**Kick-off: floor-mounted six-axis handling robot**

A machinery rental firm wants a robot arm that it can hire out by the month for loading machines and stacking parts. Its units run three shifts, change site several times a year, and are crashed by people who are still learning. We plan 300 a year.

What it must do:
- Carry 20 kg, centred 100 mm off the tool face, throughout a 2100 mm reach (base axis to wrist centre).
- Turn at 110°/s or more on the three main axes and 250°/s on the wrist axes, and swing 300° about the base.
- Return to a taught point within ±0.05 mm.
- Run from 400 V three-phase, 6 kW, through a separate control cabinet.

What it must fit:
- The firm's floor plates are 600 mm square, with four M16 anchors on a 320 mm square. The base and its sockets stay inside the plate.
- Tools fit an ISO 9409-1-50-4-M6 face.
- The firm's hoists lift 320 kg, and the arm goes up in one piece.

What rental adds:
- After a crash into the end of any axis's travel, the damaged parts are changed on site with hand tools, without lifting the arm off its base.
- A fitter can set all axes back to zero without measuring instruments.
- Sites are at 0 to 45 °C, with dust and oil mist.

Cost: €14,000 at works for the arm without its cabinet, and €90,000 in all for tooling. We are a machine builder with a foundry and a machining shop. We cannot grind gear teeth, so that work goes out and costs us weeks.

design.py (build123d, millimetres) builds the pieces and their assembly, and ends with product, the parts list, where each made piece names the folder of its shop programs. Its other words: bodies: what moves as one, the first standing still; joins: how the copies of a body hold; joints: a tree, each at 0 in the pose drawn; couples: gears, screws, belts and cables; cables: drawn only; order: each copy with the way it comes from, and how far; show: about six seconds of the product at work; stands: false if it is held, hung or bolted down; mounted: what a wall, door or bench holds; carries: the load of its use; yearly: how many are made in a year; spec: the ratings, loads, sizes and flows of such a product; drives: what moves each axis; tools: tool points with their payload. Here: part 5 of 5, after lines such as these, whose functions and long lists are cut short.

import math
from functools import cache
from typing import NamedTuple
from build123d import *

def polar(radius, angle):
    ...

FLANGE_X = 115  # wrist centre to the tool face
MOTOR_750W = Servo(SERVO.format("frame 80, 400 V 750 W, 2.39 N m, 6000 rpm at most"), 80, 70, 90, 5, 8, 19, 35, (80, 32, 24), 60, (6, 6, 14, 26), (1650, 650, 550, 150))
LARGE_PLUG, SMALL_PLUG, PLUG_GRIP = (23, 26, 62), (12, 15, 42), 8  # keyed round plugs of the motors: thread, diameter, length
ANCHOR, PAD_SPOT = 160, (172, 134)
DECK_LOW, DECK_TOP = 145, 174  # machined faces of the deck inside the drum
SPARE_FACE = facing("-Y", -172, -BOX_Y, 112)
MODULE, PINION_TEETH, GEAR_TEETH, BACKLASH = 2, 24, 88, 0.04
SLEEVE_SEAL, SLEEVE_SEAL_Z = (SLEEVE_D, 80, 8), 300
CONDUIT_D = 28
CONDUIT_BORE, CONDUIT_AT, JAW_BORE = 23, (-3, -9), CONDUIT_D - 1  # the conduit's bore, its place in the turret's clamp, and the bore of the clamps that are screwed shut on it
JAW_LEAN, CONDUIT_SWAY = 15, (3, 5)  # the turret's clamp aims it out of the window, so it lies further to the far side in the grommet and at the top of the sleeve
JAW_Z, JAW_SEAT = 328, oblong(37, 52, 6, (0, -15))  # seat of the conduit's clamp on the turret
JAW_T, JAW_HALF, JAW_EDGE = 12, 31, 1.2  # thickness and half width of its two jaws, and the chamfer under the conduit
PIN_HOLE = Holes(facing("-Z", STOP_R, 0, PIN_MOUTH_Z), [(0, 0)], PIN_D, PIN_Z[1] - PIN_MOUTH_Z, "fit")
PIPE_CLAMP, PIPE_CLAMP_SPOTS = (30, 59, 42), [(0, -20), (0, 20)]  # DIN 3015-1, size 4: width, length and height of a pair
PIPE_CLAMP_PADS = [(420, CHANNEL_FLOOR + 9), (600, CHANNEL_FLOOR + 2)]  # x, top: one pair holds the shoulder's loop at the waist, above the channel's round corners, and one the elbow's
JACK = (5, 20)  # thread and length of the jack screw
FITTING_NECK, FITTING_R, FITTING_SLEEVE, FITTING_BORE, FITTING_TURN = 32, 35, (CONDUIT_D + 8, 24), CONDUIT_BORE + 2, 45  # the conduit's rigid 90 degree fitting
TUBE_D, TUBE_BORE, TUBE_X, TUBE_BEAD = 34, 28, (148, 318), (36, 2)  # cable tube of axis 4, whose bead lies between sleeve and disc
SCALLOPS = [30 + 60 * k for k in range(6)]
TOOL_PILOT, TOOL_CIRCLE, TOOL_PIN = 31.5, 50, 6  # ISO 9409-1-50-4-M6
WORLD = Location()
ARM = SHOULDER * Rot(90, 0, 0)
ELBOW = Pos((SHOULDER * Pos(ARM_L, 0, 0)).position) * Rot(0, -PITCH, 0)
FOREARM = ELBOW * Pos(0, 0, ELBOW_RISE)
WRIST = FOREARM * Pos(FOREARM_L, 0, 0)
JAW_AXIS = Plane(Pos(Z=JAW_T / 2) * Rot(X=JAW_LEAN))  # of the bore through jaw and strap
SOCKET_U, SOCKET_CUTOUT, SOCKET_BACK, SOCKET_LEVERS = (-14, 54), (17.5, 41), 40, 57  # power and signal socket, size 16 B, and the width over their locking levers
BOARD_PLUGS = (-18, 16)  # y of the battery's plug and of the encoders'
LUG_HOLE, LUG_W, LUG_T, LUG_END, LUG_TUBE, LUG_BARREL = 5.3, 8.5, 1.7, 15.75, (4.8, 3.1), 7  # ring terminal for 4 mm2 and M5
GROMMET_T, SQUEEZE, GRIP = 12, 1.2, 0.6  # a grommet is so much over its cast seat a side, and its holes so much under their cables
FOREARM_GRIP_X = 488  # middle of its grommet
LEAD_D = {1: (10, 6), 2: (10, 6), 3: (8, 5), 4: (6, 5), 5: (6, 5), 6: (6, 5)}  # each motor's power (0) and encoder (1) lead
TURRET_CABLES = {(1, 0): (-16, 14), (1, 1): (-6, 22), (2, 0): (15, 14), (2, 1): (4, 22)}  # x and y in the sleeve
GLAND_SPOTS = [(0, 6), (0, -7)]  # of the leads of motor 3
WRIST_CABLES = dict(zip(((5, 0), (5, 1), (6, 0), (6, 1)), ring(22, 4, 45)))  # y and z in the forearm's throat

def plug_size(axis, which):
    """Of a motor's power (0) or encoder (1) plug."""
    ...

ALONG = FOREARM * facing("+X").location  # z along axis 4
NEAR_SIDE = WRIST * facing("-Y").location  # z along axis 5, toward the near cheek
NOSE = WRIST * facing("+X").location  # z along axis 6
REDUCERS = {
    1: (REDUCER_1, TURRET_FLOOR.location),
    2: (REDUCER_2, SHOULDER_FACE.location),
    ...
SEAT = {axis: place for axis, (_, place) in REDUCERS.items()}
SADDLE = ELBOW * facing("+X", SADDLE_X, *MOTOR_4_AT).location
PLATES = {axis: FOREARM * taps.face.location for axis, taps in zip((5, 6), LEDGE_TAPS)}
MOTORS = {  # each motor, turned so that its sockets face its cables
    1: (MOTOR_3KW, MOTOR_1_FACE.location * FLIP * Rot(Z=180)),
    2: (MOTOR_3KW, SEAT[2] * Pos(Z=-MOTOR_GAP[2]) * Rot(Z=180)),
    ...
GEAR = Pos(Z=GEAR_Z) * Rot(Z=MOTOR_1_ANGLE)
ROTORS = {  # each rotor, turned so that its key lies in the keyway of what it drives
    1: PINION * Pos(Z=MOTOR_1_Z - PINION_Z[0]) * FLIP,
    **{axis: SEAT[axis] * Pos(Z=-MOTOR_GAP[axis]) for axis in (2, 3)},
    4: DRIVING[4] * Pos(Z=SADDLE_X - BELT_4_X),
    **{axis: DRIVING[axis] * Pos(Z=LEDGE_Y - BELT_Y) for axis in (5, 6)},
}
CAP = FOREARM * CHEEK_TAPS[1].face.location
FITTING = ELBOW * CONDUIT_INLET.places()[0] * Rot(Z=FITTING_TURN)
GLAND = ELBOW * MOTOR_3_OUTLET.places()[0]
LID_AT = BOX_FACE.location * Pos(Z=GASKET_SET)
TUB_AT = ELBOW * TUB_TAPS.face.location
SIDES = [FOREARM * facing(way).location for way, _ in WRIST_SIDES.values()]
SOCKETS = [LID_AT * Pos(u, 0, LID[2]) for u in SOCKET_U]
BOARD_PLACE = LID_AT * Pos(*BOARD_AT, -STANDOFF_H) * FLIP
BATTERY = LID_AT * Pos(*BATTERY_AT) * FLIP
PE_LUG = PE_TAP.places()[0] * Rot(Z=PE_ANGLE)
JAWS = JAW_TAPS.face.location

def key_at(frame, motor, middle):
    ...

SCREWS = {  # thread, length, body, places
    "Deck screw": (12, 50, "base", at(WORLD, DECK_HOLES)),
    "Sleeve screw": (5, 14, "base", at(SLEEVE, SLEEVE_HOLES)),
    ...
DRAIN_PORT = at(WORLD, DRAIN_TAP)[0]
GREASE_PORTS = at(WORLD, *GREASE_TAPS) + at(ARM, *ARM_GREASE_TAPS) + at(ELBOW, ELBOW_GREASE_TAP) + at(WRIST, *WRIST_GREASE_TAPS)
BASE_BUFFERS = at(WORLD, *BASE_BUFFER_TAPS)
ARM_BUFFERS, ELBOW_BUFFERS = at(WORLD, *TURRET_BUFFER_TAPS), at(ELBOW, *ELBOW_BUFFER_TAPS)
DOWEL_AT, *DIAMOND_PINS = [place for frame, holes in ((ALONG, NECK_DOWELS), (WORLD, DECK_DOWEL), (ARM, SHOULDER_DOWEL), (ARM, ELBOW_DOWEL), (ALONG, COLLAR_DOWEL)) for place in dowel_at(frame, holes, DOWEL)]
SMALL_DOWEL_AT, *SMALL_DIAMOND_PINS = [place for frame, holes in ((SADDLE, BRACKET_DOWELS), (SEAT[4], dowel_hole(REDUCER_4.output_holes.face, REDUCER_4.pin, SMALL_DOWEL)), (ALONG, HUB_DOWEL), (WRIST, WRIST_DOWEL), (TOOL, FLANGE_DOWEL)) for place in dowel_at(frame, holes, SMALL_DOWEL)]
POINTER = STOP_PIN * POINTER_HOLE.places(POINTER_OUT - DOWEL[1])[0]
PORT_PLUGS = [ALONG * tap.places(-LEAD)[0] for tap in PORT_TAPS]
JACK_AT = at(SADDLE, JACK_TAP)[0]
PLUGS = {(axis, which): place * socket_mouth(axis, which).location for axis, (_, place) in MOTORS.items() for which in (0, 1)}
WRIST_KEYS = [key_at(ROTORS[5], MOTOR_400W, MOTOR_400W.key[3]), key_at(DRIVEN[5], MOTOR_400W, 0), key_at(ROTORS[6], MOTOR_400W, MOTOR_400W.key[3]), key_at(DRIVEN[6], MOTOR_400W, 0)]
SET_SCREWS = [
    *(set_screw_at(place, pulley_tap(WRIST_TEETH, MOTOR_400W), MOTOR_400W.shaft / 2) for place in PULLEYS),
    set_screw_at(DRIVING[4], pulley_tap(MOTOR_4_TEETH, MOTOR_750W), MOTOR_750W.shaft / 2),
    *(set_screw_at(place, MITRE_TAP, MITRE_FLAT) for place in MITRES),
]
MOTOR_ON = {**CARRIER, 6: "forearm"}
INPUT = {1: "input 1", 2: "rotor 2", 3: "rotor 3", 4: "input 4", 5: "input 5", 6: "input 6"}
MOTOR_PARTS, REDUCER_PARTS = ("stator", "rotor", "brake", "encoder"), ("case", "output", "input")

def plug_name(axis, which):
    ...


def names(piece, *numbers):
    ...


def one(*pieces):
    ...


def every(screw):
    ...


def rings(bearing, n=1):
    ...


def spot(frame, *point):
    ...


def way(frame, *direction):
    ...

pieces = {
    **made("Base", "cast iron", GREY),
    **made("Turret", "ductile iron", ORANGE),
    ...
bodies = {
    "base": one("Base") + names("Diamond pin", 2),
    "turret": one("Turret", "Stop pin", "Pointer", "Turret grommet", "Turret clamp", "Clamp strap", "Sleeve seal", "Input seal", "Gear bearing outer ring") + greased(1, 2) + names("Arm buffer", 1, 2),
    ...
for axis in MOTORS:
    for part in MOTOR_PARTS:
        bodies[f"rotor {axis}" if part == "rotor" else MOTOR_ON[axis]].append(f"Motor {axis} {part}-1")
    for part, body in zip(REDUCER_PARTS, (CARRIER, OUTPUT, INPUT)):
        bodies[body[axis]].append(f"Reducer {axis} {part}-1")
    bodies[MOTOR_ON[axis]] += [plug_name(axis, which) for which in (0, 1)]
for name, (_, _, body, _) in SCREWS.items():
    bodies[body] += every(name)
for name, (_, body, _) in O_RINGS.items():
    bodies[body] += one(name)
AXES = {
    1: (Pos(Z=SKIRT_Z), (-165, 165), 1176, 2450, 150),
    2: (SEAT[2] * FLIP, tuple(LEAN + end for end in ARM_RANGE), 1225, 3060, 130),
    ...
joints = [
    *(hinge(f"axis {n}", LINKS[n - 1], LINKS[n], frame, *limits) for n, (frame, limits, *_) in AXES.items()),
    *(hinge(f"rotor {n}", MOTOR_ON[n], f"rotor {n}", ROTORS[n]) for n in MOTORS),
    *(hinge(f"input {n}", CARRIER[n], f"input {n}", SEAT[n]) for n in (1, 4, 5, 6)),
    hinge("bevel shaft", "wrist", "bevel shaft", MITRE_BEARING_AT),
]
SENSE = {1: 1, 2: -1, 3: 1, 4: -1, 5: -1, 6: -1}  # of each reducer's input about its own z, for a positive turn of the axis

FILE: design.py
couples = [
    *({"follows": INPUT[n], "drive": f"axis {n}", "ratio": SENSE[n] * reducer.ratio, "between": one(f"Reducer {n} input", f"Reducer {n} output"), "unit": True} for n, (reducer, _) in REDUCERS.items()),
    {"follows": "rotor 1", "drive": "input 1", "ratio": -GEAR_TEETH / PINION_TEETH, "between": one("Pinion", "Centre gear")},
    {"follows": "rotor 4", "drive": "input 4", "between": one("Motor 4 pulley", "Roll pulley"), "belt": "Belt 4-1"},
    {"follows": "rotor 5", "drive": "input 5", "between": names("Wrist pulley", 1, 2), "belt": "Belt 5-1"},
    {"follows": "bevel shaft", "drive": "input 6", "ratio": -1, "between": names("Mitre gear", 1, 2)},
    {"follows": "rotor 6", "drive": "bevel shaft", "between": names("Wrist pulley", 3, 4), "belt": "Belt 6-1"},
]
joins = [  # besides, every screw, set screw and buffer stud is fitted with thread locker
    *([seal, housing, "press"] for seal, housing in (one("Sleeve seal", "Turret"), one("Input seal", "Turret"), ["Input seal-2", "Elbow housing-1"], one("Roll seal", "Clamp ring"), one("Shaft seal", "Trunnion"), one("Side seal", "Bearing cap"))),
    *([*one(f"{bearing} bearing inner ring", holder), "press"] for bearing, holder in (("Gear", "Centre gear"), ("Side", "Trunnion"), ("Mitre", "Bevel shaft"), ("Shaft", "Bevel shaft"))),
    *([*one(pin, holder), "press"] for pin, holder in (("Pointer", "Stop pin"), ("Dowel", "Neck"), ("Small dowel", "Motor bracket"))),
    *([f"Diamond pin-{n}", f"{link}-1", "press"] for n, link in enumerate(("Neck", "Base", "Upper arm", "Upper arm", "Collar"), 1)),
    *([f"Small diamond pin-{n}", f"{link}-1", "press"] for n, link in enumerate(("Motor bracket", "Reducer 4 output", "Roll hub", "Wrist body", "Tool flange"), 1)),
    *([*one(f"{link} grommet", link), "press"] for link in ("Turret", "Forearm")),
]


def put(what, frame=None, travel=40, side=1):
    """A step of assembly: the copies come along the frame's z, from its + or - side."""
    return {"put": what, **({"from": way(frame, 0, 0, side), "travel": travel} if frame else {})}


def drive_in(name, travel=0):
    _, length, _, places = SCREWS[name]
    return put(every(name), places[0], travel or length + 2)


def neck_screws(k):
    """The two screws of a scallop come in from the side, behind the forearm's shoulder."""
    return {"put": names("Neck screw", 2 * k + 1, 2 * k + 2), "path": [tuple(Vector(way(ALONG, 0, 0, 1)) * 30), tuple(Vector(way(ALONG, *polar(1, SCALLOPS[k]), 0)) * 60)]}


def pipe_clamp(n, along, lift):
    """It is put round the conduit in a hub's recess and pushed along the channel; its screws come in from the arm's inner face."""
    steps = [put(names("Clamp half", n + 2)), put(names("Nut plate", n), ARM, 10)]
    path = [tuple(Vector(way(ARM, *heading)) * length) for heading, length in (((0, 0, 1), lift), ((1, 0, 0), along), ((0, 0, 1), 110)) if length]
    return [{"put": names("Clamp half", n), "path": path}, {"group": f"clamp {n}", "steps": steps}, {"put": [f"@clamp {n}"], "path": path}]


def group(name, steps, frame, travel, side=1):
    return [{"group": name, "steps": steps}, put([f"@{name}"], frame, travel, side)]


def unit(kind, axis):
    return one(*(f"{kind} {axis} {part}" for part in (MOTOR_PARTS if kind == "Motor" else REDUCER_PARTS)))


def sealed_reducer(axis):
    steps = [put(unit("Reducer", axis)), put(one(f"Case {axis} O ring"), SEAT[axis], 60, -1)]
    return steps + ([put(one(f"Output {axis} O ring"), SEAT[axis], 10)] if axis < 4 else [])


def keyed_motor(axis, key):
    motor = MOTORS[axis][0]
    steps = [put(unit("Motor", axis)), put([key], key_at(ROTORS[axis], motor, 0), 10)]
    return steps + ([put(one(f"Motor {axis} O ring"), ROTORS[axis], 70)] if axis < 4 else [])


def grease_plugs(*numbers):
    return [put(names(piece, n), GREASE_PORTS[n - 1], 14) for n in numbers for piece in ("Grease ring", "Grease plug")]


def diamond_pins(*numbers):
    return [put(names("Diamond pin", n), DIAMOND_PINS[n - 1], 15) for n in numbers]


def small_diamond_pin(n):
    return put(names("Small diamond pin", n), SMALL_DIAMOND_PINS[n - 1], 8)


def plugs(*axes):
    return [put([plug_name(axis, which)], PLUGS[axis, which], PLUG_GRIP + 2) for axis in axes for which in (0, 1)]


def set_screw(n):
    return put(names("Set screw", n), SET_SCREWS[n - 1], 12)


def wrist_motor(axis):
    n = 2 * axis - 9
    steps = keyed_motor(axis, f"Wrist key-{n}") + [put(names("Motor plate", axis - 4), PLATES[axis]), drive_in(f"Motor {axis} screw", 130), put(names("Wrist pulley", n), PLATES[axis], 20), set_screw(n)]
    driven = [put(names("Wrist key", n + 1), WRIST_KEYS[n], 8), put(names("Wrist pulley", n + 1), PLATES[axis], 20), set_screw(n + 1)]
    return [*group(f"motor {axis}", steps, PLATES[axis], 150), drive_in(f"Plate {axis} screw"), *driven, {"put": one(f"Belt {axis}"), "in_place": "wound"}]  # the endless belt is slipped over the flanges with the plate slid in, which is then drawn back and tightened


turret_steps = [
    put(one("Turret")),
    *group("stop pin", [put(one("Stop pin")), put(one("Pointer"), POINTER, 16)], PIN_HOLE.face.location, PIN_HOLE.depth),  # it is renewed the same way, with axis 1 turned off the slotted lug
    drive_in("Stop pin screw"),
    put(one("Sleeve seal"), SEAT[1], 100),
    *group("reducer 1", [*sealed_reducer(1), put(one("Centre gear"), GEAR, 20), drive_in("Gear screw"), put(rings("Gear bearing"), GEAR, 12)], SEAT[1], 90),
    drive_in("Reducer 1 screw"),
    *grease_plugs(1, 2),
    *(put(names("Arm buffer", n), ARM_BUFFERS[n - 1], 12) for n in (1, 2)),
]
lid_steps = [
    put(one("Box lid")),
    put(one("Power socket", "Signal socket"), LID_AT),
    drive_in("Socket screw"),
    put(names("Standoff", 1, 2, 3, 4), BATTERY, 10),
    put(one("Battery board", "Battery pack"), BATTERY, 20),
    drive_in("Board screw"),
    drive_in("Battery screw"),
]

motor_4_steps = [
    put(unit("Motor", 4)),
    put(one("Motor saddle"), SADDLE),
    drive_in("Motor 4 screw", 150),
    *group("bracket", [put(one("Motor bracket")), put(one("Small dowel"), SMALL_DOWEL_AT, 8), small_diamond_pin(1)], SADDLE, 45),
    put(names("Saddle washer", 1, 2), SADDLE, 10),
    drive_in("Saddle screw"),
    put(one("Belt adjuster"), JACK_AT, JACK[1] + 2),
    put(one("Motor 4 key"), key_at(ROTORS[4], MOTOR_750W, 0), 10),
    put(one("Motor 4 pulley"), SADDLE, 20),
    set_screw(5),
]
roll_bearing_steps = [
    put(one("Bearing carrier")),
    *(put(names("Port plug", n), PORT_PLUGS[n - 1], 10) for n in (1, 2)),
    *group("hub", [put(one("Roll hub")), small_diamond_pin(3), put(rings("Roll bearing"), ALONG, 45)], ALONG, 30),
    put(one("Roll shim"), ALONG, 30),
    *group("clamp ring", [put(one("Clamp ring")), put(one("Roll seal"), ALONG, 15)], ALONG, 30),
    drive_in("Clamp ring screw"),
    put(one("Seal track"), ALONG, 30),
]
elbow_steps = [
    put(one("Elbow housing")),
    *(put(names("Elbow buffer", n), ELBOW_BUFFERS[n - 1], 12) for n in (1, 2)),
    *grease_plugs(5),
    put(["Input seal-2"], SEAT[3], 60, -1),
    *group("reducer 3", sealed_reducer(3), SEAT[3], 120),
    drive_in("Reducer 3 screw"),
    *group("motor 3", keyed_motor(3, "Large key-3"), SEAT[3], 130, -1),
    drive_in("Motor 3 screw"),
    *group("reducer 4", [*sealed_reducer(4), put(one("Roll pulley"), SEAT[4], 20, -1), drive_in("Pulley screw"), small_diamond_pin(2), put(one("Drive sleeve"), ALONG, 10), drive_in("Drive sleeve screw")], SEAT[4], 80),
    *group("roll bearing", roll_bearing_steps, ALONG, 90),
    drive_in("Reducer 4 screw"),
    *group("collar", [put(one("Collar")), *diamond_pins(5)], ALONG, 100),
    drive_in("Collar screw"),
    put(one("Cable tube"), ALONG, 170),
    put(one("Drive disc"), ALONG, 15),
    put(one("Inner disc ring", "Outer disc ring"), ALONG, 15),
    drive_in("Inner disc screw"),
    drive_in("Outer disc screw"),
    {"put": one("Belt 4"), "in_place": "wound"},  # endless: it is hung on the roll pulley before any lead goes through the tube
]
trunnion_steps = [
    put(one("Trunnion")),
    put(one("Shaft seal"), NEAR_SIDE, 25, -1),
    put(one("Trunnion O ring"), NEAR_SIDE, 10, -1),
    *group("bevel shaft", [put(one("Bevel shaft")), put(rings("Mitre bearing"), NEAR_SIDE, 60)], NEAR_SIDE, 60, -1),
    put(rings("Shaft bearing"), NEAR_SIDE, 30),
    put(one("Circlip"), NEAR_SIDE, 20),
    put(one("Mitre gear"), NEAR_SIDE, 20, -1),
    set_screw(6),
]
forearm_steps = [
    put(one("Forearm")),
    *group("neck", [put(one("Neck")), put(one("Dowel"), DOWEL_AT, 15), *diamond_pins(1)], ALONG, 20, -1),
    drive_in("Forearm screw"),
    *group("wrist body", [put(one("Wrist body")), small_diamond_pin(4), *grease_plugs(6, 7)], NOSE, 130),
    *group("reducer 5", [put(unit("Reducer", 5)), put(one("Output 5 O ring"), SEAT[5], 10, -1)], SEAT[5], 50),
    drive_in("Reducer 5 screw"),
    drive_in("Wrist screw"),
    *group("trunnion", trunnion_steps, NEAR_SIDE, 70),
    drive_in("Trunnion screw"),
    *group("cap", [put(one("Bearing cap")), put(rings("Side bearing"), CAP, 20, -1), put(one("Side seal"), CAP, 10, -1)], CAP, 40),
    drive_in("Cap screw"),
    *group("reducer 6", [put(unit("Reducer", 6)), put(one("Nose ring"), NOSE, 60, -1), put(one("Case 6 O ring"), NOSE, 50, -1), put(["Mitre gear-2"], NOSE, 20, -1), set_screw(7)], NOSE, 60),
    drive_in("Reducer 6 screw"),
    *group("flange", [put(one("Tool flange")), small_diamond_pin(5)], NOSE, 10),
    drive_in("Flange screw"),
    *wrist_motor(5),
    *wrist_motor(6),
]
# The harness is made and tested on the bench with its plugs. They are threaded one after another while every opening is still bare and motor 4,
#   which lies over the conduit's inlet, is still out. Only then do the fitting, the gland, the grommets and the clamps close round the leads.
harness_steps = [
    put(one("Conduit fitting"), FITTING, 12),
    put(one("Cable gland"), GLAND, 12),
    {"put": one("Forearm grommet"), "path": [tuple(Vector(way(ALONG, 0, 0, 1)) * 190), tuple(Vector(way(NEAR_SIDE, 0, 0, 1)) * 110)]},  # through the side window
    *pipe_clamp(2, 86, 0),
    *pipe_clamp(1, -328, 9),
    drive_in("Pipe clamp screw"),
    {"put": one("Turret grommet"), "path": [(0, 0, 20), (0, -200, 0)]},
    {"put": one("Turret clamp"), "path": [(0, 0, 5), (0, -200, 0)]},
    drive_in("Jaw screw"),
    put(one("Clamp strap"), WORLD, 20),
    drive_in("Strap screw"),
]
order = [
    put(one("Base")),
    *diamond_pins(2),
    put(one("Drain ring"), DRAIN_PORT, 15),
    put(one("Drain plug"), DRAIN_PORT, 15),
    put(one("Blanking plug"), SPARE_FACE.location, 15),
    *(put(names("Base buffer", n), BASE_BUFFERS[n - 1], 12) for n in (1, 2)),
    *group("turret", turret_steps, WORLD, 70),
    drive_in("Deck screw"),
    *group("sleeve", [put(one("Cable sleeve")), put(one("Sleeve O ring"), WORLD, 170)], WORLD, 320, -1),
    drive_in("Sleeve screw"),
    put(one("Earth terminal"), PE_LUG, 20),
    put(one("Earth washer"), PE_LUG, 20),
    drive_in("Earth screw"),
    *group("motor 1", [*keyed_motor(1, "Large key-1"), put(one("Pinion"), ROTORS[1], 60), put(one("Pinion washer"), ROTORS[1], 10), drive_in("Pinion screw")], WORLD, 360),
    drive_in("Motor 1 screw"),
    put(one("Input seal"), SEAT[2], 60, -1),
    *group("reducer 2", sealed_reducer(2), SEAT[2], 120),
    drive_in("Reducer 2 screw"),
    *group("motor 2", keyed_motor(2, "Large key-2"), SEAT[2], 250, -1),
    drive_in("Motor 2 screw"),
    *group("upper arm", [put(one("Upper arm")), *grease_plugs(3, 4), *diamond_pins(3, 4)], ARM, 60),
    drive_in("Shoulder screw"),
    *group("elbow", elbow_steps, ARM, 60, -1),
    drive_in("Elbow screw"),
    *group("forearm", forearm_steps, ALONG, 30),
    *(neck_screws(k) for k in range(len(SCALLOPS))),
    *harness_steps,
    *group("motor 4", motor_4_steps, TUB_AT, 90),  # the saddle is slid in, and the belt slipped over its pulley
    drive_in("Bracket screw"),  # then the jack screw draws the belt tight, and the saddle's screws clamp it so
    *plugs(*MOTORS),
    put(one("Lid gasket"), LID_AT, 10),
    *group("lid", lid_steps, LID_AT, 30),
    drive_in("Lid screw"),
    put(one("Elbow gasket"), TUB_AT),
    put(one("Elbow cover"), TUB_AT),
    drive_in("Elbow cover screw"),
    *(step for n, side in ((1, "Far"), (2, "Near")) for step in (put(names("Side gasket", n), SIDES[n - 1], 25), put(names("Side cover", n), SIDES[n - 1], 25), drive_in(f"{side} cover screw"))),
]


def run(body, frame, *stations):
    """Points of a cable on one body: each is x, y, z and the cable's direction there, in the frame."""
    return [[body, spot(frame, *station[:3]), way(frame, *station[3:])] for station in stations]


def cable(d, *runs, finish="black rubber"):
    return {"d": d, "finish": finish, "through": [station for part in runs for station in part]}


def beside(stations, u, v):
    """The same way, u and v off its middle."""
    side, shifted = Vector(1, 0, 0), []
    for body, point, heading in stations:
        side = (side - Vector(heading) * side.dot(Vector(heading))).normalized()
        shifted.append([body, tuple(Vector(point) + side * u + Vector(heading).cross(side) * v), heading])
    return shifted


def plugged(axis, which):
    return run(MOTOR_ON[axis], PLUGS[axis, which], (0, 0, plug_size(axis, which)[2] - PLUG_GRIP, 0, 0, -1))


def slack(which, x, y):
    """From the power (0) or signal (1) socket to x and y under the sleeve, by a loop that lets axis 1 twist a lead and the lid be drawn out"""
    socket = run("base", SOCKETS[which], (0.5 * y - 5 * which, 1.6 * x, -SOCKET_BACK, 0, 0, -1))
    return socket + run("base", WORLD, (x - 65, y + (-12, 12)[which], (40, 34)[which] - 1.2 * x, 1, (0.3, -0.9)[which], 0), (x, y, 120, 0, 0, 1))


def turret_lead(axis, which, *stations):
    """Up the sleeve, through the grommet, and through the window to the far side"""
    x, y = TURRET_CABLES[axis, which]
    return cable(LEAD_D[axis][which], slack(which, x, y), run("turret", WORLD, (x, y, JAW_Z, 0, 0, 1), *stations), plugged(axis, which))


def in_fitting(angle):
    """So far round the bend of the conduit's fitting, from its sleeve."""
    along, up = polar(FITTING_R, 90 + angle)
    return FITTING_R + along, 0, FITTING_NECK + up, -up, 0, along


# Both ends of each loop are clamped. The shoulder's is 860 long, and runs free in the channel as far as the waist; the elbow's is 595.
CONDUIT = [
    *run("turret", WORLD, (*CONDUIT_AT, DECK_LOW + 5, 0, 0, 1), (CONDUIT_AT[0], CONDUIT_AT[1] + CONDUIT_SWAY[1], SLEEVE_SEAL_Z, 0, 0, 1)),
    *run("turret", JAWS * JAW_AXIS.location, *((0, 0, side * JAW_T / 2, 0, 0, 1) for side in (-1, 1))),
    *run("turret", WORLD, (-4, -43, 393, -0.05, -1.1, 1), (-5, -99, 420, 0, -1.2, 0.2)),
    *run("upper arm", ARM, (-40, 160, 205, -0.25, -0.75, 1.2), (-35, 92, 261, 0.3, -0.9, 0.35), (-6, 36, 267, 0.8, -1.15, -0.25), (59, -15, 225, 0.8, -0.25, -0.8), (226, 10, 146, 1.2, 0, 0.05)),
    *run("upper arm", ARM, *((x + side * PIPE_CLAMP[0] / 2, 0, z + PIPE_CLAMP[2] / 2, 1, 0, 0) for x, z in PIPE_CLAMP_PADS for side in (-1, 1))),
    *run("upper arm", ARM, (693, -6, 172, 1, -0.3, 0.55), (750, -51, 224, 0.55, -1, 0.65)),
    *run("elbow", ELBOW, (145, -236, 21, 1, 0.3, 0.2), (218, -179, 20, 0.6, 1, -0.25), (221, -60, -1, -0.5, 1, -0.05)),
    *run("elbow", FITTING, *((FITTING_R + x, 0, FITTING_NECK + FITTING_R, -1, 0, 0) for x in (FITTING_SLEEVE[1], 4))),
]
BUNDLE, BUNDLE_TURN = [(4, 0), (4, 1), (3, 0), (3, 1), (5, 0), (5, 1), (6, 0), (6, 1)], 160  # the leads lie in this order round the conduit's bore
EARTH_LOOP = run("base", WORLD, (-137, -45, 112, 0.5, -1, -0.6), (-84, -98, 95, 1, 0.6, 0), (-117, -22, 95, -1, 0.9, 0.35))  # the earth wire is 335 long, and still slack when the lid is drawn out until the motor leads hold it


def conduit_lead(axis, which, stations, *runs):
    """Through the conduit and its fitting into the elbow housing, and on by the stations there"""
    u, v = polar((CONDUIT_BORE - LEAD_D[axis][which]) / 2, BUNDLE_TURN + 45 * BUNDLE.index((axis, which)))
    bend = run("elbow", FITTING, *(in_fitting(angle) for angle in range(0, 91, 30)), (0, 0, -6, 0, 0, -1))
    return cable(LEAD_D[axis][which], slack(which, CONDUIT_AT[0] + u, CONDUIT_AT[1] + v), beside(CONDUIT + bend, u, v), run("elbow", ELBOW, *stations), *runs, plugged(axis, which))


def motor_3_lead(which, inside, outside):
    """Under motor 4 and out through the gland"""
    return conduit_lead(3, which, inside, run("elbow", GLAND, *((*GLAND_SPOTS[which], z, 0, 0, 1) for z in (-10, 20))), run("elbow", ELBOW, *outside))


def wrist_lead(axis, which, housing, room=()):
    """Under motor 4, through the tube of axis 4, down the neck, where it twists, and through the grommet"""
    y, z = WRIST_CABLES[axis, which]
    tube = run("elbow", FOREARM, (TUBE_X[0] - 10, 0.6 * y, 0.6 * z, 1, 0, 0))
    neck = run("forearm", FOREARM, (TUBE_X[1], 0.6 * y, 0.6 * z, 1, 0, 0), *((FOREARM_GRIP_X + x, y, z, 1, 0, 0) for x in (-GROMMET_T, GROMMET_T)), *room)
    return conduit_lead(axis, which, housing, tube, neck)


# The cabinet holds the drives, the 24 V supply and the two-channel stop circuit, which removes torque and drops the brakes.
# Rails: 400 V three-phase from six drives through the power socket: 7 A rated and 21 A for a moment to motors 1 and 2,
#   3.6 and 11 A to motor 3, 1.9 and 6 A to motor 4, 1 and 3 A to motors 5 and 6; each power cable carries its earth and brake pair.
#   24 V, 3.5 A in all, through the power socket to the six brakes, one output a brake.
#   5 V, 0.15 A each, through the signal socket to the six encoders; each encoder cable also carries its thermistor pair.
#   3.6 V, 0.3 mA, from the battery pack through the battery board and the signal socket's backup pins to the encoders.
# Earth: the base by its own screw, the lid by the power socket's housing, and turret, elbow and forearm by the earths of their motors.
# Each motor has two unbroken leads from the sockets to its plugs; those of motors 3 to 6 run in the conduit as far as the elbow housing.
cables = [
    cable(CONDUIT_D, CONDUIT, finish="#3a3c46 plastic"),
    turret_lead(1, 0, (-4, 16, 376, 0, 0, 1), (-96, 106, 437, -0.45, 1, 0.2), (-95, 171, 452, 0.8, 1, 0.3)),
    turret_lead(1, 1, (-20, 25, 368, -0.1, 0.05, 1), (-69, 101, 464, -0.2, 0.65, 1), (-69, 131, 501, 0.2, 1, 1)),
    turret_lead(2, 0, (-5, 27, 369, -1, 0.4, 0.7), (-58, 83, 373, -0.1, 1, 0), (-36, 201, 376, 0.7, 1, 0.1), (66, 250, 391, 1, -0.1, 0.2)),
    turret_lead(2, 1, (-13, 31, 355, -1, 0.75, 0.5), (-54, 81, 345, -0.1, 1, 0), (-28, 193, 364, 1, 0.9, 0.45)),
    motor_3_lead(0, [(95, 59, 108, -0.9, 0, 0.6), (27, 59, 113, -1, -0.1, 0)], [(-89, 99, 122, -0.1, 1, -0.1)]),
    motor_3_lead(1, [(73, 52, 107, -0.8, 0, 0.2), (25, 54, 119, -1, 0.1, 0.2)], [(-69, 138, 105, 0.2, 1, -0.3), (-65, 158, 98, 0.2, 1, -0.4)]),
    conduit_lead(4, 0, [(120, 75, 99, 0, 1, 0.7), (113, 105, 106, -0.6, 1, 0.3)]),
    conduit_lead(4, 1, [(101, 75, 102, -1, 0.8, 0.6), (63, 100, 108, -0.8, 0.4, 0.2)]),
    wrist_lead(5, 0, [(105, 28, 127, 0.1, -0.8, 1)], [(694, 8, 28, 1, 0, 0.1), (774, 6, 37, 1, -0.1, 0)]),
    wrist_lead(5, 1, [(114, 25, 120, -0.3, -0.5, 1)], [(700, -21, 31, 1, -0.1, 0.1), (788, -34, 32, 0.7, -0.3, -0.4)]),
    wrist_lead(6, 0, [(107, 12, 133, 0.3, -1, 1)]),
    wrist_lead(6, 1, [(111, 32, 125, 0, -0.9, 1)]),
    cable(3, run("base", SOCKETS[0], (0, -36, -SOCKET_BACK, 0, 0, -1)), EARTH_LOOP, run("base", PE_LUG, (LUG_END + 20, 0, LUG_TUBE[0] / 2 + 6, -1, 0, -0.4), (LUG_END - 2, 0, LUG_TUBE[0] / 2, -1, 0, 0)), finish="green plastic"),
    cable(3, run("base", BATTERY, (0, 10, 17, 0, 0, 1), (0, 25, 32, 0, 1, 0)), run("base", BOARD_PLACE, (0, BOARD_PLUGS[0], 8, 0, 0, -1))),
    cable(4, run("base", BOARD_PLACE, (0, BOARD_PLUGS[1], 8, 0, 0, 1)), run("base", WORLD, (-166, -10, 134, 0, 1, 0)), run("base", SOCKETS[1], (-8, -35, -SOCKET_BACK, 0, 0, 1))),
]

product = {
    "name": "Six-axis industrial robot arm, 20 kg, 2100 mm",
    "yearly": 300,
    "pieces": pieces,
    "bodies": bodies,
    "joins": joins,
    "joints": joints,
    "couples": couples,
    "drives": [{"joint": f"axis {n}", "by": one(f"Motor {n} stator", f"Motor {n} rotor"), "rated": rated, "peak": peak, "speed": speed, "brake": True, **({"with": "axis 5"} if n == 6 else {})} for n, (_, _, rated, peak, speed) in AXES.items()],
    "tools": [{"on": "Tool flange-1", "at": spot(WRIST, FLANGE_X, 0, 0), "payload_kg": 20}],
    "cables": cables,
    "order": order,
    "carries": [{"on": one("Tool flange"), "newtons": 200}],
    "stands": False,
    "mounted": ["Base-1"],
    "show": [
        {"move": {"axis 1": -70, "axis 2": 55, "axis 3": 5, "axis 4": 0, "axis 5": 40, "axis 6": 0}, "seconds": 1.4},
        {"move": {"axis 2": 20, "axis 3": -15, "axis 4": 90, "axis 5": 80, "axis 6": 180}, "seconds": 1.1},
        {"move": {"axis 1": 100, "axis 2": 30, "axis 3": 10, "axis 4": -90, "axis 5": -60, "axis 6": -180}, "seconds": 1.8},
        {"move": {"axis 2": 60, "axis 3": 15, "axis 4": 0, "axis 5": 25, "axis 6": -90}, "seconds": 1},
        {"move": {f"axis {n}": 0 for n in AXES}, "seconds": 1.4},
    ],
    "spec": {"grams": 277000, "volts": 400, "watts": 6000, "mates": [["Tool flange-1", f"PCD {TOOL_CIRCLE}"], ["Base-1", f"holes {2 * ANCHOR}"]]},
}
